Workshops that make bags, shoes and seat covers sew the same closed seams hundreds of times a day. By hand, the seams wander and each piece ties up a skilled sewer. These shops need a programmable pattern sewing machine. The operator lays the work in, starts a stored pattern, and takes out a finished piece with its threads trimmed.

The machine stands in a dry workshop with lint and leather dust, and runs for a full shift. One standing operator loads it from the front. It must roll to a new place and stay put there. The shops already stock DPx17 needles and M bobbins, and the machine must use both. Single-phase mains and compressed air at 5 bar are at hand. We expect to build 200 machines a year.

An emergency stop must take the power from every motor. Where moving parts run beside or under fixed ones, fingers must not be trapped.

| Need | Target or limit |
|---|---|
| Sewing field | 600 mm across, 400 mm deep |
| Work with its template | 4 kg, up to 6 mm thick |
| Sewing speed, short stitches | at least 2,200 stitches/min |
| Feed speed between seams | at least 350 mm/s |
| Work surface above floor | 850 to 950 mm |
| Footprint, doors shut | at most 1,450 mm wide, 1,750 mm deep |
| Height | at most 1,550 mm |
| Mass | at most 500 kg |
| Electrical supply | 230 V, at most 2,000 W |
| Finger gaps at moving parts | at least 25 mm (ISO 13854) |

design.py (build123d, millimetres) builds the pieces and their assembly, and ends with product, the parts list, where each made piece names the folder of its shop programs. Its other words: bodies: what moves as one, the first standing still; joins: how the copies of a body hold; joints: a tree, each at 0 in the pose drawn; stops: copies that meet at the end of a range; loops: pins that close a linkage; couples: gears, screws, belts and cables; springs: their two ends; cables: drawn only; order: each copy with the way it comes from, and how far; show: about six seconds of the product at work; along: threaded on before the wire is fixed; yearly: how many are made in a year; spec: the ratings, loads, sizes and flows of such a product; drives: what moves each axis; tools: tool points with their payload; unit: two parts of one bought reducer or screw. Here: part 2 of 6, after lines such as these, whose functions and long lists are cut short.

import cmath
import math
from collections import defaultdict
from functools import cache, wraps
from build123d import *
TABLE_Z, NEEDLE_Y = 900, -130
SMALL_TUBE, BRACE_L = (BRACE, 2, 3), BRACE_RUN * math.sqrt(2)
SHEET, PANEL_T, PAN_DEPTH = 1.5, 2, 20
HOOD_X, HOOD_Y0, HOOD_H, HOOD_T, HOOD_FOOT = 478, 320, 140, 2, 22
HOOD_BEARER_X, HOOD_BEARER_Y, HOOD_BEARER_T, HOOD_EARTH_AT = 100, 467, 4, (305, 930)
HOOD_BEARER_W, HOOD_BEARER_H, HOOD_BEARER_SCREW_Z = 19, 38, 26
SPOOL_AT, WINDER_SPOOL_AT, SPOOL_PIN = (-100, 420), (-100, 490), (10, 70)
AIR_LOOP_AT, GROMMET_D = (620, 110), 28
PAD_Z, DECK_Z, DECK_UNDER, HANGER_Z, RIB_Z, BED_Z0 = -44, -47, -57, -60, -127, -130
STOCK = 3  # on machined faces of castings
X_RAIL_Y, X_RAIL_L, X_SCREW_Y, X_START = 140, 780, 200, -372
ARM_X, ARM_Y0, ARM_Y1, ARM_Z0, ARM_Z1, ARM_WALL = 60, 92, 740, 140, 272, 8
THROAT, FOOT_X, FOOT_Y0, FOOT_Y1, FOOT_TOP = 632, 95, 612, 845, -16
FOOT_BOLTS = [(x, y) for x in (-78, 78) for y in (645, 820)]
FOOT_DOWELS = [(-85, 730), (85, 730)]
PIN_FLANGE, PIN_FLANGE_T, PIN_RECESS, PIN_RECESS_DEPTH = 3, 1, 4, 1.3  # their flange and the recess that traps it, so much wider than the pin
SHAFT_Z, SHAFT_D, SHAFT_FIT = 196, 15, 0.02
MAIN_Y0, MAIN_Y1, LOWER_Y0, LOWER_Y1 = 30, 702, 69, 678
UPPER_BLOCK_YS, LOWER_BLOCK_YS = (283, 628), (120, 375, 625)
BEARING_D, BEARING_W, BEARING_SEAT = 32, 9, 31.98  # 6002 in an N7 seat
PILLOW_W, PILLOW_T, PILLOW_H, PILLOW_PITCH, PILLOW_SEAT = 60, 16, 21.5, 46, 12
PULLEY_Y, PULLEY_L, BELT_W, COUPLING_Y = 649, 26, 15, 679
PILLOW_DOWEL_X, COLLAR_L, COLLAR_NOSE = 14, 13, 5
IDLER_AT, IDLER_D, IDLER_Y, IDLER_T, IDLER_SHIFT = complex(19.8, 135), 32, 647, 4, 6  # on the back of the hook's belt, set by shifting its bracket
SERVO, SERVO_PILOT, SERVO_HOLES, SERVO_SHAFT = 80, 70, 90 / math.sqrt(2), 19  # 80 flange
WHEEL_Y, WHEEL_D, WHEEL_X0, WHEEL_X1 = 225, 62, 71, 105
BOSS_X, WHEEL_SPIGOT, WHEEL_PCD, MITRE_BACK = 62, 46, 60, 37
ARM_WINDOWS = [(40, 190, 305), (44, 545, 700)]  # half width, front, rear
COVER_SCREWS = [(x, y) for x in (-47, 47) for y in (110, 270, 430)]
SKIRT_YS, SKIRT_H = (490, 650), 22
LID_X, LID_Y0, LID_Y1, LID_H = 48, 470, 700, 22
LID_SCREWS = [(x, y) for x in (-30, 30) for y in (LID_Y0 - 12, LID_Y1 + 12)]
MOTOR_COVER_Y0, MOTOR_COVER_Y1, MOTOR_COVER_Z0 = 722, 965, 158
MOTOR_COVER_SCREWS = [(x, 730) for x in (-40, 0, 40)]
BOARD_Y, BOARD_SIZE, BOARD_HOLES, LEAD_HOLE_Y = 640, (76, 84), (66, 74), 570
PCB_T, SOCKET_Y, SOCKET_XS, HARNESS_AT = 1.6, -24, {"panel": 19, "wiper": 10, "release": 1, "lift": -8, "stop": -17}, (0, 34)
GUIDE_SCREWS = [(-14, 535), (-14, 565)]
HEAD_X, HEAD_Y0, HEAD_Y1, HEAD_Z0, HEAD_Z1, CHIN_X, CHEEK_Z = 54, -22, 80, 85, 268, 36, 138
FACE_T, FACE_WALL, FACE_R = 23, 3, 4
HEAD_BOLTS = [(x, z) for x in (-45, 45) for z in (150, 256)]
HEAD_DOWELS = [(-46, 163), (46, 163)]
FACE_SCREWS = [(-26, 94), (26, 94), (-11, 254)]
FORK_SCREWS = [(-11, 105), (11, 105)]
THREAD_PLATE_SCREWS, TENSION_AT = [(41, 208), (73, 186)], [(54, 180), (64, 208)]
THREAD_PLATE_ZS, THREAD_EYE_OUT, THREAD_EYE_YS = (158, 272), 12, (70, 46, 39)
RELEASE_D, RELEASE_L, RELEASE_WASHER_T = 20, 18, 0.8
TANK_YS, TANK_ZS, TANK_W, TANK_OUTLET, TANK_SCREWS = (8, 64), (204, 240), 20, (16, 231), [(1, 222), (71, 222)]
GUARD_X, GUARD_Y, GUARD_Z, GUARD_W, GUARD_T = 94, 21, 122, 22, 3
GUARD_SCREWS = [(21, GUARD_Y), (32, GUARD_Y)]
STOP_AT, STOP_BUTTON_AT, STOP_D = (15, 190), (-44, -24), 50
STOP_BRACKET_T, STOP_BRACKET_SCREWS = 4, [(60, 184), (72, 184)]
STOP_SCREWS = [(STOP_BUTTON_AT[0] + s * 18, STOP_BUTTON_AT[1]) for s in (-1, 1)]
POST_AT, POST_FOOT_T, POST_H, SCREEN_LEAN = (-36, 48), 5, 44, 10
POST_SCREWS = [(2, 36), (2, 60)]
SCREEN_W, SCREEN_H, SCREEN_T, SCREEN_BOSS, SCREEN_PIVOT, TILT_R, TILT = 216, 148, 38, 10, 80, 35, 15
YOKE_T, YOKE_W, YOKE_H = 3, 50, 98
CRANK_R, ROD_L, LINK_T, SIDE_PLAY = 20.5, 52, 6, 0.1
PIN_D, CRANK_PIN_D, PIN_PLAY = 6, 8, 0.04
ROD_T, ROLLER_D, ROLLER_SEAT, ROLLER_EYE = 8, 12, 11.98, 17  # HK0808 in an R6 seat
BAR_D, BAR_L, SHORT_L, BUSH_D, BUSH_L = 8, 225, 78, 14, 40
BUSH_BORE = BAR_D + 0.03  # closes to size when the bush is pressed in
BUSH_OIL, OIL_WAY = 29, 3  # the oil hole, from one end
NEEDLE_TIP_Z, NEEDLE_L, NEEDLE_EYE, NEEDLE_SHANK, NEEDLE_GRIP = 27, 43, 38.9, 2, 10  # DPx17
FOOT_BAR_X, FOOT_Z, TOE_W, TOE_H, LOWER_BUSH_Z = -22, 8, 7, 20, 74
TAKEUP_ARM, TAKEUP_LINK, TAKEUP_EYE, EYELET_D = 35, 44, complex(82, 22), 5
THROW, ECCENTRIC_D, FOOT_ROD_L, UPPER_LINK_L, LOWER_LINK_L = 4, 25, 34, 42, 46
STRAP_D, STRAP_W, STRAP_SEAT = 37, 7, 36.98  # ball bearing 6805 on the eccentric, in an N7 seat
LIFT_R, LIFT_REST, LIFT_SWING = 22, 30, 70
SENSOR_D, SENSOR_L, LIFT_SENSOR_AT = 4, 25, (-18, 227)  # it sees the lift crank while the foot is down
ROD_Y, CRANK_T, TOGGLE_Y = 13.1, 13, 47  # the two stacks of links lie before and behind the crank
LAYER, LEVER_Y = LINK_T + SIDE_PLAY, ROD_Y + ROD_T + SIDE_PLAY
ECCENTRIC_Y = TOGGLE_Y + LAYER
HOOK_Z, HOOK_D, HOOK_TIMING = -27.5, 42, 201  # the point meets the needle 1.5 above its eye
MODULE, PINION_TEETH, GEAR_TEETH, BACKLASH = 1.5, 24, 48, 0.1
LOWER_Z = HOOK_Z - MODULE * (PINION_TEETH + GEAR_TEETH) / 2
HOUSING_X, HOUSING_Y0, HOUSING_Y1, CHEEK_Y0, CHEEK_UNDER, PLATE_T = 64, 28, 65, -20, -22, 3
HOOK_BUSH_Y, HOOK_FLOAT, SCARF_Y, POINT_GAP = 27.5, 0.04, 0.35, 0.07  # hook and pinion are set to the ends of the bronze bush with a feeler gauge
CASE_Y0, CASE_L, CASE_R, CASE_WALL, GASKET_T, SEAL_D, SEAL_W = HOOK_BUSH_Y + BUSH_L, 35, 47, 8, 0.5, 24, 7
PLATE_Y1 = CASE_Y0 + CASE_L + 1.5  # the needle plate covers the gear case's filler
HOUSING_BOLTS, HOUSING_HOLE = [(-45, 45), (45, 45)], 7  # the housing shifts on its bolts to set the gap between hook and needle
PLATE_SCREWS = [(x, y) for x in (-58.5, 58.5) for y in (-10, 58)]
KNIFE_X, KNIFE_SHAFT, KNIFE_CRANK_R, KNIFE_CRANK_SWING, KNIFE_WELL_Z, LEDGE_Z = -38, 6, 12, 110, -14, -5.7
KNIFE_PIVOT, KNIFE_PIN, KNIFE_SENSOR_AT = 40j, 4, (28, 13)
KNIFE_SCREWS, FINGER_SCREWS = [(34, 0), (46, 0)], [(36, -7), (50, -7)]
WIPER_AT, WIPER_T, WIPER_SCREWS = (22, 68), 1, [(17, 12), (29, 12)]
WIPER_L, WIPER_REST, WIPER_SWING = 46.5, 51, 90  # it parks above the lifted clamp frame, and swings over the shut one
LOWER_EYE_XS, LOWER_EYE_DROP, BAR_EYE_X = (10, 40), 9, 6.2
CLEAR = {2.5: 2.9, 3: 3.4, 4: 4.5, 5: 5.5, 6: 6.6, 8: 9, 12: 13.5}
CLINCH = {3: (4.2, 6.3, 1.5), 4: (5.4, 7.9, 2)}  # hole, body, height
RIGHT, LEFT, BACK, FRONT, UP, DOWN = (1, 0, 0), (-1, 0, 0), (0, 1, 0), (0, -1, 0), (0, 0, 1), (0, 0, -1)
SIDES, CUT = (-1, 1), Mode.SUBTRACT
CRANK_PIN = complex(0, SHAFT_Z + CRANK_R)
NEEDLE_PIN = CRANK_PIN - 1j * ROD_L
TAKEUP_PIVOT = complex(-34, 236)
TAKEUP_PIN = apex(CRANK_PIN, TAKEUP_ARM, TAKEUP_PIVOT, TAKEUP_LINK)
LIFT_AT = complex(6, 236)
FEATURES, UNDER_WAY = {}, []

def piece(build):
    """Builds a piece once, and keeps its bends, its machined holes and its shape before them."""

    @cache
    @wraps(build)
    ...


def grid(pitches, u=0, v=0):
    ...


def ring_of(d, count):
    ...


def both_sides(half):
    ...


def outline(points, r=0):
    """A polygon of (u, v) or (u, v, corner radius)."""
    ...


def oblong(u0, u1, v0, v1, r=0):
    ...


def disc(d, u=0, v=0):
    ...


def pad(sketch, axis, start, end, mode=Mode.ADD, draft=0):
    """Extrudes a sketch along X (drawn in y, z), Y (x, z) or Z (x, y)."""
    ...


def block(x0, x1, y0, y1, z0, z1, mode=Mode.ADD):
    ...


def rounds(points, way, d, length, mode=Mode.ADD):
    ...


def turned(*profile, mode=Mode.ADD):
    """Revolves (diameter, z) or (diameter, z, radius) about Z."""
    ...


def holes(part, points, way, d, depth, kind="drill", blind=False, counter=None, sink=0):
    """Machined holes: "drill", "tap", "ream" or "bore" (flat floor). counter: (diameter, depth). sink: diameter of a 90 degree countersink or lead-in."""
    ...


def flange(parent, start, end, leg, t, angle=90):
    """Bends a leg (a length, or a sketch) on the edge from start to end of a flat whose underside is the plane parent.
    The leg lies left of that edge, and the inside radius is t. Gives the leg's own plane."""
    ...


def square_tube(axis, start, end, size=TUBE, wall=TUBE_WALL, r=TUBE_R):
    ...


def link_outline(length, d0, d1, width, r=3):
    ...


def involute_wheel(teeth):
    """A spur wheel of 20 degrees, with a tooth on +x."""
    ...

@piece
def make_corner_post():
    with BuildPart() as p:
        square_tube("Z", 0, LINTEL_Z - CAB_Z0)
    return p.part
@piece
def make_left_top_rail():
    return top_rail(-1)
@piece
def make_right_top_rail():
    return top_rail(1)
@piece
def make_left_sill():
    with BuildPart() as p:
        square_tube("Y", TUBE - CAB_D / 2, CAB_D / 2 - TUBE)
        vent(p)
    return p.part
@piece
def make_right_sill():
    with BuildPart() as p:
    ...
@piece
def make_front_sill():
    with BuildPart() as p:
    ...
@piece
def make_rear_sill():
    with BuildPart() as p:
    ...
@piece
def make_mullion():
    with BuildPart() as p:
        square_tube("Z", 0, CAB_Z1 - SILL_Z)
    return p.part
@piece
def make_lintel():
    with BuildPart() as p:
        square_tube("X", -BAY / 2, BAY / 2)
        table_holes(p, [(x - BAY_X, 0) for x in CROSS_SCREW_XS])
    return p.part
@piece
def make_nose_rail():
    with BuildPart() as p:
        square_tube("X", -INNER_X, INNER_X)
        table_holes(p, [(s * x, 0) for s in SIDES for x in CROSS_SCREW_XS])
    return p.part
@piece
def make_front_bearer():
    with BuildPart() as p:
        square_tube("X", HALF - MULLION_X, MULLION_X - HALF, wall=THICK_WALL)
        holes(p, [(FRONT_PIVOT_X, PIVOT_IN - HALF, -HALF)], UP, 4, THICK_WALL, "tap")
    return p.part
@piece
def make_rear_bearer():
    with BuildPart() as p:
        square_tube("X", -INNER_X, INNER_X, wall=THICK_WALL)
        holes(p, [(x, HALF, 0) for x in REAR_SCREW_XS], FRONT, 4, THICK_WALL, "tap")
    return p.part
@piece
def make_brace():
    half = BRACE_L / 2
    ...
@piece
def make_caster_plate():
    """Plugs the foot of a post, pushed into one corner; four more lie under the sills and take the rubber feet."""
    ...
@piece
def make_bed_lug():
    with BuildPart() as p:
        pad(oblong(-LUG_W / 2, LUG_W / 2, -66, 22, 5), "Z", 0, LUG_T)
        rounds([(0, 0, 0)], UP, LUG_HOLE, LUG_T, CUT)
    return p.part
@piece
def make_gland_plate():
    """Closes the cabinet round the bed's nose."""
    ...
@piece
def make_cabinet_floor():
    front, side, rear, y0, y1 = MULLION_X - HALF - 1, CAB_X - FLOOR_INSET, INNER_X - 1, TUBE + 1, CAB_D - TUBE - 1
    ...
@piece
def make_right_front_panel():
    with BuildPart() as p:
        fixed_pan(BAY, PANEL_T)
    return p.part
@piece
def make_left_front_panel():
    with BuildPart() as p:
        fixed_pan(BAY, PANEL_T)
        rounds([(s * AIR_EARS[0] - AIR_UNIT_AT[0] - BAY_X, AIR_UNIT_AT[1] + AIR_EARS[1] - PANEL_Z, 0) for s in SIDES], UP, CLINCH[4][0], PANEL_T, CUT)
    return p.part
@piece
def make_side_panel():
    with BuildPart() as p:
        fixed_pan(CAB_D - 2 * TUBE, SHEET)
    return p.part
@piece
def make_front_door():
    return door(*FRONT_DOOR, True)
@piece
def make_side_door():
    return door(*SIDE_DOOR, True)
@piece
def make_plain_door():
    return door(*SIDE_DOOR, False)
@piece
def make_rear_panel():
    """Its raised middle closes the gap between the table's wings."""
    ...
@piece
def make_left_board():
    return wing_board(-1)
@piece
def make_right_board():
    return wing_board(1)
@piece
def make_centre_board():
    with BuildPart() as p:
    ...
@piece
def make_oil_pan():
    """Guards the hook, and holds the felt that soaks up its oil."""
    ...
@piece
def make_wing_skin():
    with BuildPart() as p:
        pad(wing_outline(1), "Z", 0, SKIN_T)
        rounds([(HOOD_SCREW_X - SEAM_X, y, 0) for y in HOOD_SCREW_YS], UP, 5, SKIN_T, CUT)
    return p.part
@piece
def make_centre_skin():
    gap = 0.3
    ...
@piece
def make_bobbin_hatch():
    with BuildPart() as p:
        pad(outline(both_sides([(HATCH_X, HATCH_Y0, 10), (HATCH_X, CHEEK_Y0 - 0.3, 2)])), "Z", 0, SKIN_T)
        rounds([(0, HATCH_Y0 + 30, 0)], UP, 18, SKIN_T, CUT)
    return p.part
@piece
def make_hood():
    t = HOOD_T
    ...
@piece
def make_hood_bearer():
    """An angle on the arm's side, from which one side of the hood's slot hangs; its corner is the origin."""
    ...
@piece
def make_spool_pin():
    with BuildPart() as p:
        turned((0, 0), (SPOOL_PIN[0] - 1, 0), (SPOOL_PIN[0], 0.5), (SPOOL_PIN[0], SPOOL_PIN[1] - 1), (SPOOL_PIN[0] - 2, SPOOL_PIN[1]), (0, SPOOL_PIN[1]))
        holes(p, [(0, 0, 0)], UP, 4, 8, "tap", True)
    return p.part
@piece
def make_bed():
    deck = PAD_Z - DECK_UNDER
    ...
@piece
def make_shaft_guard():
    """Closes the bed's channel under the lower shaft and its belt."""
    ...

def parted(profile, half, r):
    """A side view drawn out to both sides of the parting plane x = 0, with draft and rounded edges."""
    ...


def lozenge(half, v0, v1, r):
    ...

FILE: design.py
@cache
def arm_outside():
    front, top, rear, sole = ARM_Y0 - STOCK, ARM_Z1 + STOCK, ARM_Y1 - 2, PAD_Z - STOCK
    with BuildPart() as p:
        add(parted(outline([(front, ARM_Z0), (front, top), (rear, top), (rear, 100, 60), (FOOT_Y1 - 15, -38), (THROAT, -38), (THROAT, ARM_Z0, 20)], 8), ARM_X, 6))
        add(parted(oblong(FOOT_Y0, FOOT_Y1, sole - 1, FOOT_TOP, 6), FOOT_X, 3))
        add(parted(oblong(rear - 12, ARM_Y1 + STOCK, SHAFT_Z - 46, SHAFT_Z + 46, 4), 46, 2))
        pad(disc(78, WHEEL_Y, SHAFT_Z), "X", ARM_X, BOSS_X + STOCK, draft=5)
    return p.part


@cache
def arm_room():
    """The core, with its prints through the front, top, rear and foot."""
    floor, roof, wall = ARM_Z0 + ARM_WALL, ARM_Z1 - 9, ARM_Y1 - 16
    with BuildPart() as p:
        add(parted(outline([(ARM_Y0 + 28, floor), (ARM_Y0 + 28, roof), (wall, roof), (wall, 100, 60), (FOOT_Y1 - 39, -18), (FOOT_Y1 - 39, -80), (THROAT + 10, -80), (THROAT + 10, floor, 28)], 8), ARM_X - ARM_WALL, 5))
        for y in UPPER_BLOCK_YS:
            pad(oblong(-33, 33, y - 11, y + 11, 5), "Z", floor - 25, SHAFT_Z - PILLOW_H + STOCK, CUT)
        pad(lozenge(34, 166, 260, 8), "Y", ARM_Y0 - 35, ARM_Y0 + 40)
        for window in ARM_WINDOWS:
            pad(lozenge(*window, 10), "Z", roof - 6, ARM_Z1 + 30)
        rounds([(0, wall - 5, SHAFT_Z)], BACK, SERVO_PILOT - 2 * STOCK, 55)
    return p.part


WHEEL_SCREWS = [(WHEEL_Y + v, SHAFT_Z - u) for u, v in ring_of(WHEEL_PCD, 3)]


@piece
def make_arm():
    seat = SHAFT_Z - PILLOW_H
    with BuildPart() as p:
        add(arm_outside())
        add(arm_room(), mode=CUT)
        block(-100, 100, ARM_Y0, 900, PAD_Z, ARM_Z1, Mode.INTERSECT)
        block(-100, 100, ARM_Y1, 900, ARM_Z0, ARM_Z1, CUT)
        block(BOSS_X, 100, ARM_Y0, 400, ARM_Z0, ARM_Z1, CUT)
        for y in UPPER_BLOCK_YS:
            block(-35, 35, y - 13, y + 13, seat, seat + 10, CUT)
        holes(p, [(0, ARM_Y1, SHAFT_Z)], FRONT, SERVO_PILOT, 17, "bore", sink=SERVO_PILOT + 1)
        holes(p, [(x, ARM_Y1, z) for x, z in grid((SERVO_HOLES, SERVO_HOLES), 0, SHAFT_Z)], FRONT, 5, 17, "tap")
        holes(p, [(BOSS_X, WHEEL_Y, SHAFT_Z)], LEFT, WHEEL_SPIGOT, 10, "bore", sink=WHEEL_SPIGOT + 1)
        holes(p, [(BOSS_X, y, z) for y, z in WHEEL_SCREWS], LEFT, 4, 10, "tap")
        holes(p, [(x, ARM_Y0, z) for x, z in HEAD_BOLTS], BACK, 6, 16, "tap", True)
        holes(p, [(x, ARM_Y0, z) for x, z in HEAD_DOWELS], BACK, 5, 10, "ream", True, counter=(5 + PIN_RECESS, PIN_RECESS_DEPTH), sink=6)
        holes(p, [(s * PILLOW_PITCH / 2, y, seat) for s in SIDES for y in UPPER_BLOCK_YS], DOWN, 6, 14, "tap", True)
        holes(p, [(s * PILLOW_DOWEL_X, y, seat) for s in SIDES for y in UPPER_BLOCK_YS], DOWN, 4, 7, "ream", True)
        across, _, behind = clamp_screws(*MAIN_COUPLING)[1]
        holes(p, [(-across, COUPLING_Y + behind, ARM_Z1)], DOWN, CLEAR[6], 16)  # lets a key through to the coupling's rear screw
        holes(p, [(x, y, ARM_Z1) for x, y in COVER_SCREWS + LID_SCREWS + MOTOR_COVER_SCREWS], DOWN, 4, 11, "tap", True)
        for s in SIDES:
            holes(p, [(s * ARM_X, HOOD_BEARER_Y, HOOD_H + HOOD_BEARER_SCREW_Z)], (-s, 0, 0), 6, ARM_WALL, "tap")
        holes(p, [(x, y, PAD_Z) for x, y in FOOT_BOLTS], UP, 12, FOOT_TOP - PAD_Z, "tap")
        holes(p, [(x, y, PAD_Z) for x, y in FOOT_DOWELS], UP, 8, 14, "ream", True, counter=(8 + PIN_RECESS, PIN_RECESS_DEPTH), sink=9)
    return p.part


@piece
def make_top_cover():
    x, y0, y1, edge, (front, rear), t = 54, ARM_Y0 + 4, MOTOR_COVER_Y0 - 1, ARM_X + 1 - PANEL_T, SKIRT_YS, PANEL_T
    with BuildPart() as p:
        pad(outline([(-x, y0), (x, y0), (x, front, 2), (edge, front, 0), (edge, rear, 0), (x, rear, 2), (x, y1), (-x, y1)], 6), "Z", 0, t)
        flange(Plane.XY, (edge, rear), (edge, front), outline([(0, 0), (rear - front, 0), (rear - front, SKIRT_H - 2 * t, 4), (0, SKIRT_H - 2 * t, 4)]), t, -90)
        rounds([(x, y, 0) for x, y in COVER_SCREWS + LID_SCREWS], UP, CLEAR[4], PANEL_T, CUT)
        rounds([(0, LEAD_HOLE_Y, 0)], UP, GROMMET_D, PANEL_T, CUT)
        rounds([(x, y, 0) for x, y in grid(BOARD_HOLES, 0, BOARD_Y)], UP, CLINCH[3][0], PANEL_T, CUT)
    return p.part


@piece
def make_junction_lid():
    t = SHEET
    x, y0, y1, wall = LID_X - 2 * t, LID_Y0 + 2 * t, LID_Y1 - 2 * t, LID_H - 4 * t
    with BuildPart() as p:
        pad(oblong(-x, x, y0, y1), "Z", 0, t)
        for start, end in (((x - 1, y0), (1 - x, y0)), ((1 - x, y1), (x - 1, y1))):
            end_wall = flange(Plane.XY, start, end, wall, t, -90)
            flange(end_wall, (0, wall), (2 * x - 2, wall), 18, t)
        for start, end in (((x, y1 - 1), (x, y0 + 32)), ((-x, y0 + 32), (-x, y1 - 1))):  # the leads leave ahead of the side walls
            flange(Plane.XY, start, end, LID_H - 2 * t - 0.5, t, -90)
        for s in SIDES:
            pad(oblong(s * x - 2.5, s * x + 2.5, y0 + 29, y0 + 32, 1), "Z", 0, t, CUT)
        rounds([(u, v, t - LID_H) for u, v in LID_SCREWS], UP, CLEAR[4], t, CUT)
        rounds([(u, v, 0) for u, v in GUIDE_SCREWS], UP, CLINCH[3][0], t, CUT)
    return p.part


@piece
def make_thread_mast():
    """Its foot reaches out to an eye straight above the cone"""
    y0, y1, x, y, t = GUIDE_SCREWS[0][1] - 20, GUIDE_SCREWS[1][1] + 40, SPOOL_AT[0], SPOOL_AT[1] - NEEDLE_Y, PANEL_T
    with BuildPart() as p:
        pad(outline([(x - 8, y - 7, 5), (-22, y0, 8), (-3, y0), (-3, y1), (-22, y1, 8), (x - 8, y + 7, 5)]), "Z", 0, t)
        flange(Plane.XY, (-3, y1), (-3, y0), outline([(0, 0), (y1 - y0, 0), (y1 - y0, 50, 4), (y1 - y0 - 24, 50, 4), (0, 10, 4)]), t)
        rounds([(u, v, 0) for u, v in GUIDE_SCREWS], UP, CLEAR[3], t, CUT)
        rounds([(x, y, 0)], UP, 5, t, CUT)
        rounds([(t / 2, y0 + 10, z) for z in (28, 43)], LEFT, 4, t, CUT)
    return p.part


@piece
def make_motor_cover():
    t = SHEET
    x, y1, drop = ARM_X + 3 - 2 * t, MOTOR_COVER_Y1 - 2 * t, ARM_Z1 - MOTOR_COVER_Z0 - t
    with BuildPart() as p:
        pad(oblong(-x, x, MOTOR_COVER_Y0, y1), "Z", 0, t)
        for start, end in (((x, y1 - 1), (x, MOTOR_COVER_Y0)), ((-x, MOTOR_COVER_Y0), (-x, y1 - 1))):
            flange(Plane.XY, start, end, drop, t, -90)
        flange(Plane.XY, (1 - x, y1), (x - 1, y1), ARM_Z1 - HOOD_H - 2 - t, t, -90)  # under a hand it stands on the hood
        rounds([(u, v, 0) for u, v in MOTOR_COVER_SCREWS], UP, CLEAR[4], t, CUT)
        for z in range(-90, -20, 15):  # vents
            pad(oblong(-40, 40, z - 3, z + 3, 2.5), "Y", y1, MOTOR_COVER_Y1, CUT)
    return p.part


@piece
def make_junction_board():
    with BuildPart() as p:
        Box(*BOARD_SIZE, PCB_T, align=(Align.CENTER, Align.CENTER, Align.MIN))
        rounds([(x, y, 0) for x, y in grid(BOARD_HOLES)], UP, 3.2, PCB_T, CUT)
    return p.part


# ---------------------------------------------------------------- Shafts


@piece
def make_bearing_block():
    with BuildPart() as p:
        pad(oblong(-PILLOW_H, PILLOW_H, -PILLOW_W / 2, PILLOW_W / 2, 1), "Z", -PILLOW_T / 2, PILLOW_T / 2)
        holes(p, [(0, 0, -PILLOW_T / 2)], UP, BEARING_D - 4, PILLOW_T, "bore")
        holes(p, [(0, 0, -PILLOW_T / 2)], UP, BEARING_SEAT, PILLOW_SEAT, "bore", True, sink=BEARING_D + 1)
        holes(p, [(PILLOW_H, s * PILLOW_PITCH / 2, 0) for s in SIDES], LEFT, CLEAR[6], 2 * PILLOW_H)
        holes(p, [(-PILLOW_H, s * PILLOW_DOWEL_X, 0) for s in SIDES], RIGHT, 4, 6, "ream", True, counter=(4 + PIN_RECESS, PIN_RECESS_DEPTH), sink=4.6)
    return p.part


@piece
def make_idler_bracket():
    """Lies on the main shaft's rear bearing block, whose middle is its origin."""
    t, edge, x0, x1 = IDLER_T, IDLER_Y - UPPER_BLOCK_YS[1] - 2 * IDLER_T, -37, 37
    drop, neck = SHAFT_Z + PILLOW_H - t - IDLER_AT.imag, x1 - SHAFT_D / 2 - IDLER_SHIFT - 1.5
    with BuildPart() as p:
        pad(outline([(x0, -9, 3), (x1, -9, 3), (x1, edge), (x1 - neck, edge), (x1 - neck, 9, 1), (x0, 9, 3)]), "Z", 0, t)
        flange(Plane.XY, (x1 - neck, edge), (x1, edge), outline([(0, 0, 0), (neck, 0, 0), (neck, drop + 10), (-3, drop + 10), (-3, drop - 10), (0, drop - 22)], 4), t, -90)
        with BuildSketch(), GridLocations(PILLOW_PITCH, 0, 2, 1):
            SlotCenterToCenter(2 * IDLER_SHIFT, CLEAR[6])
        extrude(amount=t, mode=CUT)
        holes(p, [(IDLER_AT.real, edge + 2 * t, -t - drop)], FRONT, 6, t, "tap")
    return p.part


SEAT_OFFSET = PILLOW_SEAT - PILLOW_T / 2 - BEARING_W
MAIN_BEARING_YS = [HEAD_Y1, UPPER_BLOCK_YS[0] - SEAT_OFFSET - BEARING_W, UPPER_BLOCK_YS[1] + SEAT_OFFSET]
LOWER_BEARING_YS = [LOWER_BLOCK_YS[0] - SEAT_OFFSET - BEARING_W] + [y + SEAT_OFFSET for y in LOWER_BLOCK_YS[1:]]
CRANK_Y = LEVER_Y + ROD_T + SIDE_PLAY
FLAT, FLAT_L, GEAR_SCREW_Z = 0.5, 8, 17
MAIN_FLATS, LOWER_FLATS = [(CRANK_Y + CRANK_T / 2, -1), (WHEEL_Y - 30, 1), (PULLEY_Y + 4, 1)], [(LOWER_Y0 + GEAR_SCREW_Z, -1), (PULLEY_Y + 4, -1)]


def shaft_profile(y0, y1, bearing_ys):
    """Full size under the bearings, and a slip fit for the hubs elsewhere."""
    d = SHAFT_D - SHAFT_FIT
    lands = [spot for y in bearing_ys for spot in ((d, y - y0), (SHAFT_D, y - y0), (SHAFT_D, y - y0 + BEARING_W), (d, y - y0 + BEARING_W))]
    return [(0, 0), (d - 2, 0), (d, 1), *lands, (d, y1 - y0 - 1), (d - 2, y1 - y0), (0, y1 - y0)]


def long_shaft(y0, y1, bearing_ys, flats):
    with BuildPart() as p:
        turned(*shaft_profile(y0, y1, bearing_ys))
        for y, side in flats:
            block(side * (SHAFT_D / 2 - FLAT), side * SHAFT_D, -SHAFT_D, SHAFT_D, y - y0 - FLAT_L / 2, y - y0 + FLAT_L / 2, CUT)
    return p.part


@piece
def make_main_shaft():
    return long_shaft(MAIN_Y0, MAIN_Y1, MAIN_BEARING_YS, MAIN_FLATS)


@piece
def make_lower_shaft():
    return long_shaft(LOWER_Y0, LOWER_Y1, LOWER_BEARING_YS, LOWER_FLATS)


def ground_bar(length):
    d = BAR_D - PIN_PLAY
    turned((0, 0), (d - 1, 0), (d, 0.5), (d, length - 0.5), (d - 1, length), (0, length))


HOOK_SHAFT_Y, WICK_Y = 15, HOOK_BUSH_Y + BUSH_OIL


@piece
def make_short_shaft():
    """Under the hook, its bore leads oil from the bush's wick to the race."""
    with BuildPart() as p:
        ground_bar(SHORT_L)
        holes(p, [(0, 0, 0)], UP, 4, WICK_Y - HOOK_SHAFT_Y + 1.5, blind=True)
        holes(p, [(BAR_D / 2, 0, WICK_Y - HOOK_SHAFT_Y)], LEFT, 1.5, 3)
    return p.part


@piece
def make_foot_bar():
    with BuildPart() as p:
        ground_bar(BAR_L)
    return p.part


@piece
def make_needle_bar():
    with BuildPart() as p:
        ground_bar(BAR_L)
        holes(p, [(0, 0, 0)], UP, NEEDLE_SHANK + 0.1, NEEDLE_GRIP, blind=True)  # DPx17 shank
        holes(p, [(BAR_D / 2, 0, NEEDLE_GRIP / 2)], LEFT, 3, BAR_D, "tap")
    return p.part


@piece
def make_bush():
    d = BUSH_D + 0.04
    with BuildPart() as p:
        turned((BUSH_BORE + 0.6, 0), (d - 1, 0), (d, 0.5), (d, BUSH_L - 0.5), (d - 1, BUSH_L), (BUSH_BORE + 0.6, BUSH_L), (BUSH_BORE, BUSH_L - 0.3), (BUSH_BORE, 0.3))
        holes(p, [(d / 2, 0, BUSH_OIL)], LEFT, OIL_WAY, 4)
    return p.part


@piece
def make_handwheel_housing():
    flange_z = BOSS_X - MITRE_BACK - SIDE_PLAY
    d = WHEEL_SPIGOT - 0.04
    with BuildPart() as p:
        turned((BUSH_D + 1, 0), (24, 0), (26, 1), (26, flange_z - 9), (d - 2, flange_z - 9), (d, flange_z - 8), (d, flange_z), (74, flange_z), (74, flange_z + 7), (72, flange_z + 8),
               (24, flange_z + 8), (24, BUSH_L), (BUSH_D + 1, BUSH_L), (BUSH_D, BUSH_L - 0.5), (BUSH_D, 0.5))
        holes(p, [(-x, y, flange_z + 8) for x, y in ring_of(WHEEL_PCD, 3)], DOWN, CLEAR[4], 8, sink=9.2)
        holes(p, [(37, 0, BUSH_OIL)], LEFT, OIL_WAY, 31)  # holds a felt wick
    return p.part


@piece
def make_handwheel():
    length, recess = WHEEL_X1 - WHEEL_X0, MITRE_BACK + BUSH_L + 2 * SIDE_PLAY - WHEEL_X0
    with BuildPart() as p:
        turned((28, 0), (WHEEL_D - 2, 0), (WHEEL_D, 1), (WHEEL_D, length, 6), (BAR_D + 1, length), (BAR_D, length - 0.5), (BAR_D, recess), (28, recess))
        holes(p, [(WHEEL_D / 2, 0, 15)], LEFT, 5, WHEEL_D / 2 - 2, "tap", counter=(5.5, 14))
    return p.part


def spur_gear(teeth, width, hub, length, bore, screw_at):
    out = cmath.rect(1, math.radians(screw_at))
    with BuildPart() as p:
        pad(involute_wheel(teeth), "Z", 0, width)
        turned((0, width - 1), (hub + 4, width - 1), (hub + 4, width), (hub, width, 0.8), (hub, length - 0.5), (hub - 1, length), (0, length))
        turned((0, 0), (bore + 1, 0), (bore, 0.5), (bore, length - 0.5), (bore + 1, length), (0, length), mode=CUT)
        holes(p, [(out.real * hub / 2, out.imag * hub / 2, GEAR_SCREW_Z)], (-out.real, -out.imag, 0), 5, hub / 2 - 2, "tap")
    return p.part


PINION, GEAR = (PINION_TEETH, 12, 22, 23, BAR_D), (GEAR_TEETH, 10, 32, 24, SHAFT_D)
PINION_Y, PINION_TURN = CASE_Y0 + HOOK_FLOAT / 2, 180 / PINION_TEETH


@piece
def make_hook_pinion():
    return spur_gear(*PINION, -PINION_TURN)


@piece
def make_hook_gear():
    return spur_gear(*GEAR, 0)


# ---------------------------------------------------------------- Head


def face_outline(inset=0):
    return outline(both_sides([(CHIN_X - inset, HEAD_Z0 + inset, 4), (HEAD_X - inset, CHEEK_Z, 20), (HEAD_X - inset, HEAD_Z1 - inset, 8)]))


@cache
def head_outside():
    """Parted at its front face."""
    slope, side, chin = (HEAD_X - CHIN_X) / (CHEEK_Z - HEAD_Z0), STOCK + 1, HEAD_Z0 - STOCK
    with BuildPart() as p:
        edge = [(CHIN_X - STOCK * slope, chin, 5), (HEAD_X + side, CHEEK_Z + side / slope, 20), (HEAD_X + side, HEAD_Z1 + side, 20)]
        pad(outline(both_sides(edge)), "Y", HEAD_Y0 - STOCK, HEAD_Y1 + STOCK, draft=1)
        pad(outline([(17, 74), (31, 122, 8), (100, 125), (100, 74)]), "X", -70, 70, CUT)
    return p.part


@cache
def head_room():
    front, rear = HEAD_Y0 - 28, HEAD_Y1 + 28
    with BuildPart() as p:
        pad(outline(both_sides([(36, 132), (36, 168), (47, 176), (47, 242), (36, 248), (36, 260)]), 4), "Y", front, rear)
        pad(oblong(-33, 13, 113, 140, 4), "Y", front, 23)
        pad(oblong(-50, 12, 244, 270, 4), "Y", front, 10.5, CUT)
    return p.part


TAKEUP_SLOT = [(19.5, 157), (31, 157), (31, 220), (HEAD_Y1 + 15, 220), (HEAD_Y1 + 15, 240), (31, 240), (31, 249), (19.5, 249)]
WELL_X, BUSH_ZS = FOOT_BAR_X / 2, (HEAD_Z1 - BUSH_L, LOWER_BUSH_Z)  # an oil well lies between each pair of bushes


@piece
def make_head():
    with BuildPart() as p:
        add(head_outside())
        add(head_room(), mode=CUT)
        block(-HEAD_X, HEAD_X, HEAD_Y0, HEAD_Y1, HEAD_Z0, HEAD_Z1, Mode.INTERSECT)
        pad(outline(TAKEUP_SLOT, 4.4), "X", HEAD_X, 35, CUT)
        holes(p, [(x, HEAD_Y0, z) for x, z in HEAD_BOLTS], BACK, 11, 38, "bore", True)
        holes(p, [(x, HEAD_Y1, z) for x, z in HEAD_BOLTS], FRONT, CLEAR[6], HEAD_Y1 - HEAD_Y0 - 38)
        holes(p, [(x, HEAD_Y1, z) for x, z in HEAD_DOWELS], FRONT, 5, 10, "ream", True, sink=6)
        holes(p, [(x, HEAD_Y0, z) for x, z in FACE_SCREWS + FORK_SCREWS], BACK, 4, 9, "tap", True)
        holes(p, [(x, 0, HEAD_Z1) for x in (0, FOOT_BAR_X)], DOWN, BUSH_D, HEAD_Z1 - HEAD_Z0, "ream", sink=BUSH_D + 1)
        holes(p, [(x, 0, HEAD_Z0) for x in (0, FOOT_BAR_X)], UP, BUSH_D - 2, 29, sink=BUSH_D + 1)
        holes(p, [(x, y, HEAD_Z1) for x, y in POST_SCREWS], DOWN, 5, 8, "tap")
        holes(p, [(x, y, HEAD_Z0) for x, y in WIPER_SCREWS], UP, 3, 7, "tap", True)
        holes(p, [(HEAD_X, y, z) for y, z in THREAD_PLATE_SCREWS + TENSION_AT[1:]], LEFT, 4, 8, "tap")
        holes(p, [(HEAD_X, *TENSION_AT[0])], LEFT, RELEASE_D + 0.5, RELEASE_L + 1, "bore")
        holes(p, [(WELL_X, 0, HEAD_Z1)], DOWN, 4, 24, "tap")
        holes(p, [(WELL_X, 0, HEAD_Z0)], UP, 4, 28, "tap")
        holes(p, [(-HEAD_X, 0, z + BUSH_OIL) for z in BUSH_ZS], RIGHT, OIL_WAY + 2, HEAD_X - 5)
        holes(p, [(-HEAD_X, *TANK_OUTLET)], RIGHT, CLEAR[8], 8)
        holes(p, [(-HEAD_X, y, z) for y, z in TANK_SCREWS], RIGHT, 4, 7, "tap")
        holes(p, [(x, y, HEAD_Z1) for x, y in GUARD_SCREWS], DOWN, 4, 9, "tap")
        holes(p, [(-HEAD_X, y, z) for y, z in STOP_BRACKET_SCREWS], RIGHT, 5, 7, "tap")
    return p.part


def face_hollow():
    return outline(both_sides([(19, 98), (24, 108), (38, 108), (49, CHEEK_Z + 2, 15), (49, 246)]), 6)


@piece
def make_face_cover():
    with BuildPart() as p:
        pad(face_outline(), "Z", 0, FACE_T)
        fillet(p.faces().sort_by(Axis.Z)[-1].edges(), FACE_R)
        pad(face_hollow(), "Z", 0, FACE_T - FACE_WALL, CUT)
        holes(p, [(x, z, FACE_T) for x, z in FACE_SCREWS], DOWN, CLEAR[4], FACE_T, counter=(8, 5))
        holes(p, [(x, z, FACE_T) for x, z in PLUGS], DOWN, 12, 3)
    return p.part


PLUGS = [(-10, 112), (10, 112)]
LIFT_SCREWS = grid((31, 31), LIFT_AT.real, LIFT_AT.imag)  # NEMA 17
RELEASE_LEAD_X = 27


@piece
def make_bulkhead():
    t = ARM_Y0 - HEAD_Y1
    with BuildPart() as p:
        pad(outline(both_sides([(46, 125), (HEAD_X + 2, 144), (HEAD_X + 2, HEAD_Z1)]), 6), "Y", 0, t)
        holes(p, [(0, 0, SHAFT_Z)], BACK, BEARING_D - 4, t, "bore")
        holes(p, [(0, 0, SHAFT_Z)], BACK, BEARING_SEAT, BEARING_W, "bore", True, sink=BEARING_D + 1)
        holes(p, [(LIFT_AT.real, 0, LIFT_AT.imag)], BACK, 22, t, "bore")
        holes(p, [(x, 0, z) for x, z in LIFT_SCREWS], BACK, CLEAR[3], t, counter=(6, 5))
        holes(p, [(x, 0, z) for x, z in HEAD_BOLTS], BACK, CLEAR[6], t)
        holes(p, [(x, 0, z) for x, z in HEAD_DOWELS], BACK, 5, t, "ream", sink=6)
        holes(p, [(TAKEUP_PIVOT.real, 0, TAKEUP_PIVOT.imag)], BACK, STUD_SEAT, t, "ream", sink=STUD_SEAT + 1)
        holes(p, [(LIFT_SENSOR_AT[0], 0, LIFT_SENSOR_AT[1])], BACK, SENSOR_D + 0.1, t)
        holes(p, [(RELEASE_LEAD_X, 0, TENSION_AT[0][1])], BACK, CLEAR[8], t, sink=10)
    return p.part


@piece
def make_crank():
    with BuildPart() as p:
        with BuildSketch() as web:
            Circle(28)
            add(outline(both_sides([(30, -30), (30, -7), (13, 2), (7.5, 30)])), mode=Mode.INTERSECT)
            fillet(web.vertices(), 5.5)
        extrude(amount=CRANK_T)
        holes(p, [(0, 0, CRANK_T)], DOWN, SHAFT_D, CRANK_T, "ream", sink=SHAFT_D + 1)
        holes(p, [(0, CRANK_R, CRANK_T)], DOWN, 6, CRANK_T, "tap")
        holes(p, [(0, -28, CRANK_T / 2)], BACK, 6, 23, "tap")
    return p.part


def link(length, bore0, bore1, d0=12, d1=12, kinds=("ream", "ream"), t=LINK_T, oiled=1):
    """Each plain eye has an oil hole, on the side that lies uppermost."""
    with BuildPart() as p:
        pad(link_outline(length, d0, d1, 8), "Z", 0, t)
        for x, d, kind in zip((0, length), (bore0, bore1), kinds):
            holes(p, [(x, 0, t)], DOWN, d, t, kind, sink=round(d + 0.6, 1) * (kind != "tap"))
            if d == PIN_D:
                holes(p, [(x, oiled * d1 / 2, t / 2)], (0, -oiled, 0), 2, 4)
    return p.part


@piece
def make_needle_rod():
    return link(ROD_L, ROLLER_SEAT, PIN_D, ROLLER_EYE, t=ROD_T)


@piece
def make_takeup_link():
    return link(TAKEUP_LINK, PIN_D, PIN_D)


@piece
def make_foot_rod():
    return link(FOOT_ROD_L, STRAP_SEAT, PIN_D, STRAP_D + 6, kinds=("bore", "ream"), t=STRAP_W, oiled=-1)


@piece
def make_upper_link():
    return link(UPPER_LINK_L, PIN_D, 4, kinds=("ream", "tap"), oiled=-1)


@piece
def make_lower_link():
    return link(LOWER_LINK_L, PIN_D, PIN_D)


@piece
def make_takeup_lever():
    pin = TAKEUP_PIN - CRANK_PIN
    web = [18 * arm / abs(arm) for arm in (pin, TAKEUP_EYE)]
    with BuildPart() as p:
        with BuildSketch() as lever:
            add(link_outline(TAKEUP_ARM, ROLLER_EYE, 11, 7), rotation=math.degrees(cmath.phase(pin)))
            add(link_outline(abs(TAKEUP_EYE), ROLLER_EYE, EYELET_D + 4, 6), rotation=math.degrees(cmath.phase(TAKEUP_EYE)))
            add(outline([(0, 0), *((end.real, end.imag) for end in web)]))
            fillet(lever.vertices().sort_by_distance((sum(web).real / 2, sum(web).imag / 2, 0))[:2], 5)
        extrude(amount=ROD_T)
        holes(p, [(0, 0, ROD_T)], DOWN, ROLLER_SEAT, ROD_T, "ream", sink=ROLLER_D + 0.6)
        holes(p, [(pin.real, pin.imag, ROD_T)], DOWN, 4, ROD_T, "tap")
        holes(p, [(TAKEUP_EYE.real, TAKEUP_EYE.imag, ROD_T)], DOWN, EYELET_D + 0.1, ROD_T, sink=EYELET_D + 0.7)
    return p.part


STUD_D, STUD_SEAT, STUD_PRESS, STUD_L = 12, 10, 0.04, HEAD_Y1 - LEVER_Y


@piece
def make_takeup_stud():
    spigot = STUD_SEAT + STUD_PRESS
    with BuildPart() as p:
        turned((0, 0), (STUD_D - 1, 0), (STUD_D, 0.5), (STUD_D, STUD_L), (spigot, STUD_L), (spigot, STUD_L + 10.5), (STUD_SEAT - 1, STUD_L + 11), (0, STUD_L + 11))
        holes(p, [(0, 0, 0)], UP, 4, 8, "tap", True)
    return p.part


@piece
def make_foot_eccentric():
    d, seat, length = ECCENTRIC_D + 0.01, STRAP_W, HEAD_Y1 - ECCENTRIC_Y - 1
    with BuildPart() as p:
        turned((0, 0), (d - 0.6, 0), (d, 0.3), (d, seat), (28, seat), (28, seat + 1), (32, seat + 3), (32, length - 0.5), (31, length), (0, length))
        holes(p, [(-THROW, 0, length)], DOWN, SHAFT_D, length, "ream", sink=SHAFT_D + 1)
        holes(p, [(16, 0, 18)], LEFT, 5, 15, "tap")
    return p.part


@piece
def make_lift_crank():
    with BuildPart() as p:
        pad(link_outline(LIFT_R, 20, 12, 11, 6), "Z", 0, 12)
        holes(p, [(0, 0, 12)], DOWN, 8, 12, "ream", sink=8.6)
        holes(p, [(LIFT_R, 0, 12)], DOWN, 4, 12, "tap")
        holes(p, [(-10, 0, 6)], RIGHT, 4, 8, "tap")
    return p.part


GRIP_D, STUD_TAIL = 14, HEAD_Y0 - 3


def bar_stud(pin_l, *shank):
    """Grips a bar in its cross hole; its tail runs in the guide fork, its pin in a rod."""
    tail, pin, seat = BAR_D - 0.06, PIN_D - PIN_PLAY, shank[-1][1]
    with BuildPart() as p:
        turned((0, STUD_TAIL), (tail - 1, STUD_TAIL), (tail, STUD_TAIL + 0.5), (tail, -8), (GRIP_D, -8), *shank, (pin, seat), (pin, seat + pin_l - 0.5), (pin - 1, seat + pin_l), (0, seat + pin_l))
        holes(p, [(0, 0, STUD_TAIL)], UP, 4, -STUD_TAIL - 3, "tap", counter=(4.2, 10))
        holes(p, [(GRIP_D / 2, 0, 0)], LEFT, BAR_D, GRIP_D, "ream")
    return p.part


@piece
def make_needle_stud():
    return bar_stud(ROD_T, (GRIP_D, ROD_Y - SIDE_PLAY))


@piece
def make_foot_stud():
    return bar_stud(LINK_T, (GRIP_D, 8), (8, 8), (8, TOGGLE_Y - SIDE_PLAY))


FORK_SLOTS = [(0, NEEDLE_PIN.imag - 2 * CRANK_R - 1, NEEDLE_PIN.imag + 1), (FOOT_BAR_X, 139, 173)]


@piece
def make_guide_fork():
    with BuildPart() as p:
        with BuildSketch():
            add(outline([(-17, 100), (17, 100), (17, 184), (-33, 184), (-33, 124), (-17, 112)], 5))
            for x, z0, z1 in FORK_SLOTS:
                with Locations((x, (z0 + z1) / 2)):
                    SlotCenterToCenter(z1 - z0, BAR_D, 90, mode=CUT)
        extrude(amount=3)
        holes(p, [(x, z, 3) for x, z in FORK_SCREWS], DOWN, CLEAR[4], 3)
    return p.part

@piece
def make_hopping_foot():
    with BuildPart() as p:
        pad(outline([(4, 0, 1), (4, 4, 0.5), (-3, 4, 2.5), (-15, 15, 5), (-15, 40, 1), (-31, 40, 1), (-31, 23, 1), (-21, 23, 2.5), (-21, 14.5, 3), (-4, 0, 1)]), "Y", -6, 6)
        for s in SIDES:
            block(-26, 10, s * TOE_W / 2, s * TOE_W, -1, TOE_H, CUT)
        holes(p, [(FOOT_BAR_X, 0, 40)], DOWN, BAR_D, 12, "ream", True, sink=BAR_D + 0.6)
        holes(p, [(0, 0, 0)], UP, 3, 4)
        holes(p, [(-31, 0, 34)], RIGHT, 4, 7, "tap")
    return p.part


CHECK_TAIL, CHECK_HOOK = 8, (-13, 5)  # the check spring's ends, from the main tension's stud


@piece
def make_thread_plate():
    y0, y1, (z0, z1), t = 33, 79, THREAD_PLATE_ZS, PANEL_T
    with BuildPart() as p:
        pad(oblong(y0, y1, z0, z1), "Z", 0, t)
        for start, end in (((y0, z1), (y1, z1)), ((y1, z0), (y0, z0))):
            flange(Plane.XY, start, end, outline([(0, 0), (y1 - y0, 0), (y1 - y0, 13, 4), (0, 13, 4)]), t)
        rounds([(y, z, THREAD_EYE_OUT) for y, z in zip(THREAD_EYE_YS, (z1 + t, z0 - 2 * t, z0 - 2 * t))], BACK, 3, t, CUT)
        rounds([(y, z, 0) for y, z in THREAD_PLATE_SCREWS + TENSION_AT], UP, CLEAR[4], t, CUT)
        rounds([(TENSION_AT[0][0] + CHECK_TAIL, TENSION_AT[0][1], 0)], UP, 2, t, CUT)
    return p.part


@piece
def make_takeup_guard():
    """Goes round the take-up's path, and ends in an eye under it."""
    t, y0, y1 = GUARD_T, GUARD_Y - GUARD_W / 2, GUARD_Y + GUARD_W / 2
    edge, drop, eye = GUARD_X - 2 * t, HEAD_Z1 - GUARD_Z - 3 * t, HEAD_X + THREAD_EYE_OUT
    with BuildPart() as p:
        pad(outline([(15, y0, 3), (edge, y0), (edge, y1), (15, y1, 3)]), "Z", 0, t)
        side = flange(Plane.XY, (edge, y1), (edge, y0), drop, t, -90)
        flange(side, (0, drop), (GUARD_W, drop), outline([(0, 0), (GUARD_W, 0), (GUARD_W, edge - eye + 8, 6), (0, edge - eye + 8, 6)]), t, -90)
        rounds([(x, y, 0) for x, y in GUARD_SCREWS], UP, CLEAR[4], t, CUT)
        rounds([(eye, GUARD_Y, GUARD_Z - HEAD_Z1)], UP, 4, t, CUT)
    return p.part


@piece
def make_lower_thread_guide():
    t, (left, right), half = WIPER_T, LOWER_EYE_XS, 4.5
    x0, x1, leg = left + 1.5 * t, right - 1.5 * t, LOWER_EYE_DROP + 2
    with BuildPart() as p:
        pad(oblong(x0, x1, -half, half), "Z", 0, t)
        for start, end in (((x1, half), (x1, -half)), ((x0, -half), (x0, half))):
            flange(Plane.XY, start, end, outline([(0, 0), (2 * half, 0), (2 * half, leg, 3), (0, leg, 3)]), t, -90)
        rounds([(x, 0, 0) for x, _ in WIPER_SCREWS], UP, CLEAR[3], t, CUT)
        rounds([(left - t, 0, t - LOWER_EYE_DROP)], RIGHT, 3, right - left + 2 * t, CUT)
    return p.part


@piece
def make_stop_bracket():
    """Lies on the head's left side, with its x to the front."""
    t, middle, high, leg = STOP_BRACKET_T, STOP_AT[1] + STOP_BUTTON_AT[1], 52, 62
    edge, z0, z1 = -STOP_AT[0] - STOP_D / 2 - 2 * t, middle - high / 2, middle + high / 2
    with BuildPart() as p:
        pad(outline([(1 - HEAD_Y1, z0, 4), (edge, z0), (edge, z1), (1 - HEAD_Y1, z1, 4)]), "Z", 0, t)
        flange(Plane.XY, (edge, z1), (edge, z0), outline([(0, 0), (high, 0), (high, leg, 4), (0, leg, 4)]), t)
        rounds([(-y, z, 0) for y, z in STOP_BRACKET_SCREWS], UP, CLEAR[5], t, CUT)
        rounds([(edge + t, middle, -x) for x, _ in STOP_SCREWS], RIGHT, CLEAR[4], t, CUT)
    return p.part


DISC_D, DISC_BORE, DISC_T = 22, 4.1, 2


@piece
def make_tension_disc():
    with BuildPart() as p:
        turned((DISC_BORE, 0), (DISC_D, 0), (DISC_D, 1), (DISC_D - 5, DISC_T), (DISC_BORE, DISC_T))
    return p.part


SPRING_D, SPRING_WIRE, SPRING_L, SPRING_FREE = 10.5, 0.8, 6.5, 11
LIGHT_SPRING_D, LIGHT_SPRING_WIRE = 9.5, 0.6


@piece
def make_tension_spring():
    with BuildPart() as p:
        turned((SPRING_D - 2 * SPRING_WIRE, 0), (SPRING_D, 0), (SPRING_D, SPRING_L), (SPRING_D - 2 * SPRING_WIRE, SPRING_L))
    return p.part


@piece
def make_pretension_spring():
    with BuildPart() as p:
        turned((LIGHT_SPRING_D - 2 * LIGHT_SPRING_WIRE, 0), (LIGHT_SPRING_D, 0), (LIGHT_SPRING_D, SPRING_L), (LIGHT_SPRING_D - 2 * LIGHT_SPRING_WIRE, SPRING_L))
    return p.part


@piece
def make_wiper_blade():
    with BuildPart() as p:
        pad(outline(both_sides([(2, -WIPER_L), (2, -20, 10), (9, -5, 3), (9, 5, 3)])), "Z", 0, WIPER_T)
        flange(Plane.XY, (2, -WIPER_L), (-2, -WIPER_L), outline([(0, 0), (4, 0), (4, 25, 1), (0, 25, 1)]), WIPER_T, -90)
        rounds([(s * 5, 0, 0) for s in SIDES], UP, CLEAR[3], WIPER_T, CUT)
    return p.part


@piece
def make_screen_foot():
    with BuildPart() as p:
        pad(oblong(POST_AT[0] - 20, 12, POST_AT[1] - 26, POST_AT[1] + 28, 5), "Z", 0, POST_FOOT_T)
        rounds([(x, y, 0) for x, y in POST_SCREWS + [POST_AT]], UP, CLEAR[5], POST_FOOT_T, CUT)
    return p.part


@piece
def make_screen_post():
    with BuildPart() as p:
        square_tube("Z", 0, POST_H + 10, *SMALL_TUBE)
        split(bisect_by=Plane(Pos(0, 0, POST_H) * Rot(-SCREEN_LEAN, 0, 0)), keep=Keep.BOTTOM)
    return p.part


@piece
def make_screen_yoke():
    x, y, leg = SCREEN_W / 2 - YOKE_T, YOKE_W / 2, YOKE_H - 2 * YOKE_T
    with BuildPart() as p:
        pad(oblong(-x, x, -y, y), "Z", 0, YOKE_T)
        for s in SIDES:
            flange(Plane.XY, (s * x, s * y), (s * x, -s * y), outline([(0, 0), (YOKE_W, 0), (YOKE_W, leg, 8), (0, leg, 8)]), YOKE_T)
        with BuildSketch(Plane.YZ):
            with Locations((0, SCREEN_PIVOT)):
                Circle(3.1)
            SlotArc(Edge.make_circle(TILT_R, Plane.XY.shift_origin((0, SCREEN_PIVOT, 0)), 270 - TILT, 270 + TILT), 6.2)
        extrude(amount=SCREEN_W, both=True, mode=CUT)
        rounds([(u - POST_AT[0], v - POST_AT[1], 0) for u, v in POST_SCREWS], UP, 10, YOKE_T, CUT)  # let a driver through to the foot's screws
    return p.part


# ---------------------------------------------------------------- Hook and trimmer

TRIMMER_SCREWS = grid((23, 23), KNIFE_X)  # NEMA 11
HOOK_GAP, OIL_WELL_Z = 23, -15
KNIFE_T, KNIFE_W, KNIFE_EDGE_X, KNIFE_SET, BEVEL = 1, 10, 9, 1, 35  # the fixed knife is set up by KNIFE_SET degrees, and presses on the moving one
KNIFE_Z, BLADE_T, FINGER_T, FINGER_ROOT = LEDGE_Z + KNIFE_T, 1.6, 1.2, (16, -32)
KNIFE_CRANK_T, KNIFE_CRANK_Z = 6, KNIFE_Z - 6.5
KNIFE_REST = math.degrees(cmath.phase(KNIFE_PIVOT - KNIFE_X)) - KNIFE_CRANK_SWING / 2
KNIFE_CRANK_PIN = KNIFE_X + cmath.rect(KNIFE_CRANK_R, math.radians(KNIFE_REST))
KNIFE_TAIL = (KNIFE_CRANK_PIN - KNIFE_PIVOT) / abs(KNIFE_CRANK_PIN - KNIFE_PIVOT)
KNIFE_SWING = 2 * math.degrees(cmath.phase(KNIFE_TAIL / (KNIFE_X - KNIFE_PIVOT)))
CASE_BOLTS = [(s * x, z) for s in SIDES for x, z in ((28, -12), (33, -37))]
CASE_SCREWS = [((CASE_R - 4) * math.sin(math.radians(a)), LOWER_Z - (CASE_R - 4) * math.cos(math.radians(a))) for a in range(-110, 111, 55)]
FILLER_Y, DRAIN_Y, CASE_TOP = PINION_Y + GEAR_SCREW_Z, LOWER_Y0 + GEAR_SCREW_Z, -PLATE_T - 0.2


def knife_well(side):
    return oblong(0, side * 54, CHEEK_Y0 - 10, 17, 4.5)


def knife_bed():
    return outline(both_sides([(53, 2), (53, 20), (8, KNIFE_PIVOT.imag + 8)]), 4.5)


def oil_well():
    return oblong(-22, 22, WICK_Y - 5.5, WICK_Y + 5.5, 4.5)


@piece
def make_hook_housing():
    top = -PLATE_T
    with BuildPart() as p:
        pad(outline(both_sides([(HOOK_GAP, HOUSING_Y0, 7), (HOOK_GAP, CHEEK_Y0), (HOUSING_X, CHEEK_Y0), (HOUSING_X, HOUSING_Y1)]), 3), "Z", PAD_Z, top)
        block(-70, 70, CHEEK_Y0 - 5, HOUSING_Y0, PAD_Z, CHEEK_UNDER, CUT)
        pad(knife_well(-1), "Z", KNIFE_WELL_Z, 0, CUT)
        pad(knife_well(1), "Z", LEDGE_Z, 0, CUT)
        pad(knife_bed(), "Z", KNIFE_Z, 0, CUT)
        pad(oil_well(), "Z", OIL_WELL_Z, 0, CUT)
        holes(p, [(x, y, top) for x, y in HOUSING_BOLTS], DOWN, HOUSING_HOLE, top - PAD_Z, counter=(11, 12))
        holes(p, [(x, y, top) for x, y in PLATE_SCREWS], DOWN, 3, 7, "tap", True)
        holes(p, [(x, y, LEDGE_Z) for x, y in KNIFE_SCREWS], DOWN, 3, 7, "tap", True)
        holes(p, [(0, KNIFE_PIVOT.imag, KNIFE_Z)], DOWN, KNIFE_PIN, 11, "ream", True, sink=KNIFE_PIN + 0.6)
        holes(p, [(*KNIFE_SENSOR_AT, LEDGE_Z)], DOWN, SENSOR_D + 0.1, LEDGE_Z - CHEEK_UNDER)
        holes(p, [(0, WICK_Y, OIL_WELL_Z)], DOWN, 6, OIL_WELL_Z - HOOK_Z - 2)
        holes(p, [(KNIFE_X, 0, KNIFE_WELL_Z)], DOWN, 22, KNIFE_WELL_Z - CHEEK_UNDER, "bore")
        holes(p, [(x, y, KNIFE_WELL_Z) for x, y in TRIMMER_SCREWS], DOWN, CLEAR[2.5], KNIFE_WELL_Z - CHEEK_UNDER)
        holes(p, [(x, y, CHEEK_UNDER) for x, y in FINGER_SCREWS], UP, 3, 8, "tap", True)
        holes(p, [(0, HOUSING_Y1, HOOK_Z)], FRONT, BUSH_D, HOUSING_Y1 - HOUSING_Y0, "ream", sink=BUSH_D + 1)
        holes(p, [(x, HOUSING_Y1, z) for x, z in CASE_BOLTS], FRONT, 4, 9, "tap", True)
    return p.part


def pear(upper_r, lower_r):
    """Goes round both of the hook's gears."""
    lean = cmath.rect(1, math.asin((lower_r - upper_r) / (HOOK_Z - LOWER_Z)))
    with BuildSketch() as sketch:
        add([disc(2 * upper_r, 0, HOOK_Z), disc(2 * lower_r, 0, LOWER_Z)])
        add(outline(both_sides([(r * lean.real, z + r * lean.imag) for r, z in ((lower_r, LOWER_Z), (upper_r, HOOK_Z))])))
    return sketch.sketch


def case_outline():
    with BuildSketch() as sketch:
        add(disc(2 * CASE_R, 0, LOWER_Z))
        add(outline(both_sides([(CASE_R, LOWER_Z), (CASE_R, CASE_TOP, 10)])))
    return sketch.sketch


# The room round the gears' teeth and that round their hubs: radius at the pinion, radius at the gear, depth
CASE_ROOMS = [(21, CASE_R - CASE_WALL, PINION[1] + 1), (13, CASE_R - CASE_WALL, CASE_L - CASE_WALL)]


@piece
def make_gear_case():
    """The large gear dips into 15 ml of oil."""
    with BuildPart() as p:
        pad(case_outline(), "Y", 0, CASE_L)
        for upper_r, lower_r, depth in CASE_ROOMS:
            pad(pear(upper_r, lower_r), "Y", 0, depth, CUT)
        holes(p, [(0, CASE_L, LOWER_Z)], FRONT, SHAFT_D + 3, CASE_WALL, "bore")
        holes(p, [(0, CASE_L, LOWER_Z)], FRONT, SEAL_D, SEAL_W - 0.5, "bore", True, sink=SEAL_D + 1)
        holes(p, [(x, 0, z) for x, z in CASE_BOLTS], BACK, CLEAR[4], CASE_L)
        holes(p, [(x, 0, z) for x, z in CASE_SCREWS], BACK, 3, 7, "tap", True)
        holes(p, [(0, FILLER_Y - CASE_Y0, CASE_TOP)], DOWN, 6, 12, "tap")  # filler and drain lie in line with the gears' set screws
        holes(p, [(0, DRAIN_Y - CASE_Y0, LOWER_Z - CASE_R)], UP, 6, CASE_WALL + 0.5, "tap")
    return p.part


def case_sheet(t, opening):
    with BuildPart() as p:
        pad(case_outline(), "Z", 0, t)
        pad(opening, "Z", 0, t, CUT)
        rounds([(x, z, 0) for x, z in CASE_BOLTS], UP, CLEAR[4], t, CUT)
        rounds([(x, z, 0) for x, z in CASE_SCREWS], UP, CLEAR[3], t, CUT)
    return p.part


@piece
def make_gear_cover():
    return case_sheet(PANEL_T, disc(BUSH_D + 0.2, 0, HOOK_Z))


@piece
def make_gear_gasket():
    return case_sheet(GASKET_T, pear(*CASE_ROOMS[0][:2]))


@piece
def make_needle_plate():
    with BuildPart() as p:
        pad(oblong(-HOUSING_X, HOUSING_X, CHEEK_Y0, PLATE_Y1, 3), "Z", 0, PLATE_T)
        holes(p, [(0, 0, PLATE_T), (0, WICK_Y, PLATE_T)], DOWN, 2.5, PLATE_T, sink=3.5)
        holes(p, [(x, y, PLATE_T) for x, y in PLATE_SCREWS], DOWN, CLEAR[3], PLATE_T, sink=6.8)
    return p.part


def swung(r, degrees, corner=0):
    """A spot of the moving knife, from its pivot and to the right of the needle."""
    return r * math.sin(math.radians(degrees)), -r * math.cos(math.radians(degrees)), corner


THROAT_EDGE, THROAT_BEVEL, KNIFE_BORE = [swung(r, 15) for r in (42.5, 40.5)], 60, KNIFE_PIN + 0.03


@piece
def make_moving_knife():
    """Going in, its point parts the loop that the hook holds open, and its inner flank draws out the needle's tail. The other leg and the
    bobbin thread slip over the barb into the throat, which takes them back across the fixed knife. Its pivot is the origin."""
    finger = [swung(35, 50, 1), swung(35, 22, 30), swung(39.9, 5), swung(40.3, 5), swung(44.5, 13, 8), swung(43.7, 19), swung(42.7, 19), *THROAT_EDGE, swung(41.5, 34, 30), swung(41, 50, 1)]
    outer, inner = (Vector(x, y) for x, y, _ in THROAT_EDGE)
    with BuildPart() as p:
        with BuildSketch() as blade:
            Circle(6)
            add(outline(finger))
            add(oblong(-4, 4, -38, 0), rotation=38)
            with Locations(Rot(0, 0, math.degrees(cmath.phase(KNIFE_TAIL)))):
                add(oblong(0, 53, -5, 5, 1))
                add(oblong(40, 60, -KNIFE_PIN / 2 - 0.1, KNIFE_PIN / 2 + 0.1, 1), mode=CUT)
            fillet([v for v in blade.vertices() if math.hypot(v.X, v.Y) < 34.7], 1)
        extrude(amount=BLADE_T)
        holes(p, [(0, 0, BLADE_T)], DOWN, KNIFE_BORE, BLADE_T, "ream")
        block(0, FINGER_ROOT[0], -50, FINGER_ROOT[1], FINGER_T, BLADE_T, CUT)  # room for the threads under the needle plate
        with BuildSketch(Plane(outer, (outer - inner).cross(Vector(UP)), inner - outer)):
            add(outline([(0, 0), (0, FINGER_T), (FINGER_T / math.tan(math.radians(THROAT_BEVEL)), FINGER_T)]))
        extrude(amount=(inner - outer).length, mode=CUT)
    return p.part


@piece
def make_fixed_knife():
    half = KNIFE_W / 2
    with BuildPart() as p:
        pad(outline([(KNIFE_EDGE_X, -half), (52, -half, 2), (52, half, 2), (KNIFE_EDGE_X, half)]), "Z", 0, KNIFE_T)
        rounds([(x, y, 0) for x, y in KNIFE_SCREWS], UP, CLEAR[3], KNIFE_T, CUT)
        UNDER_WAY[-1]["blank"] = p.part
        pad(Pos(KNIFE_EDGE_X, 0) * outline([(0, KNIFE_T), (0, 0), (KNIFE_T / math.tan(math.radians(BEVEL)), 0)]), "Y", -half, half, CUT)
    return p.part


@piece
def make_knife_crank():
    t = KNIFE_CRANK_T
    with BuildPart() as p:
        with BuildSketch() as web:
            Circle(6.5)
            add(oblong(0, KNIFE_CRANK_R + 4, -4, 4, 3.9))
            fillet([v for v in web.vertices() if v.X < 6.5], 3.5)
        extrude(amount=t)
        holes(p, [(0, 0, t)], DOWN, KNIFE_SHAFT, t, "ream", sink=KNIFE_SHAFT + 0.6)
        holes(p, [(KNIFE_CRANK_R, 0, t)], DOWN, KNIFE_PIN, t, "ream", sink=KNIFE_PIN + 0.6)
        holes(p, [(0, -6.5, t / 2)], BACK, 3, 5, "tap")
    return p.part


@piece
def make_hook_finger():
    with BuildPart() as p:
        pad(outline([(14, -8), (27, -8), (27, -14), (57, -14), (57, 0), (27, 0), (27, -3), (14, -3)], 1), "Z", 0, 2)
        rounds([(x, y, 0) for x, y in FINGER_SCREWS], UP, CLEAR[3], 2, CUT)
    return p.part


# ---------------------------------------------------------------- Feed

BEAM_BOLTS = [(x, y) for x in (-15, 15) for y in (X_RAIL_Y, X_SCREW_Y)]
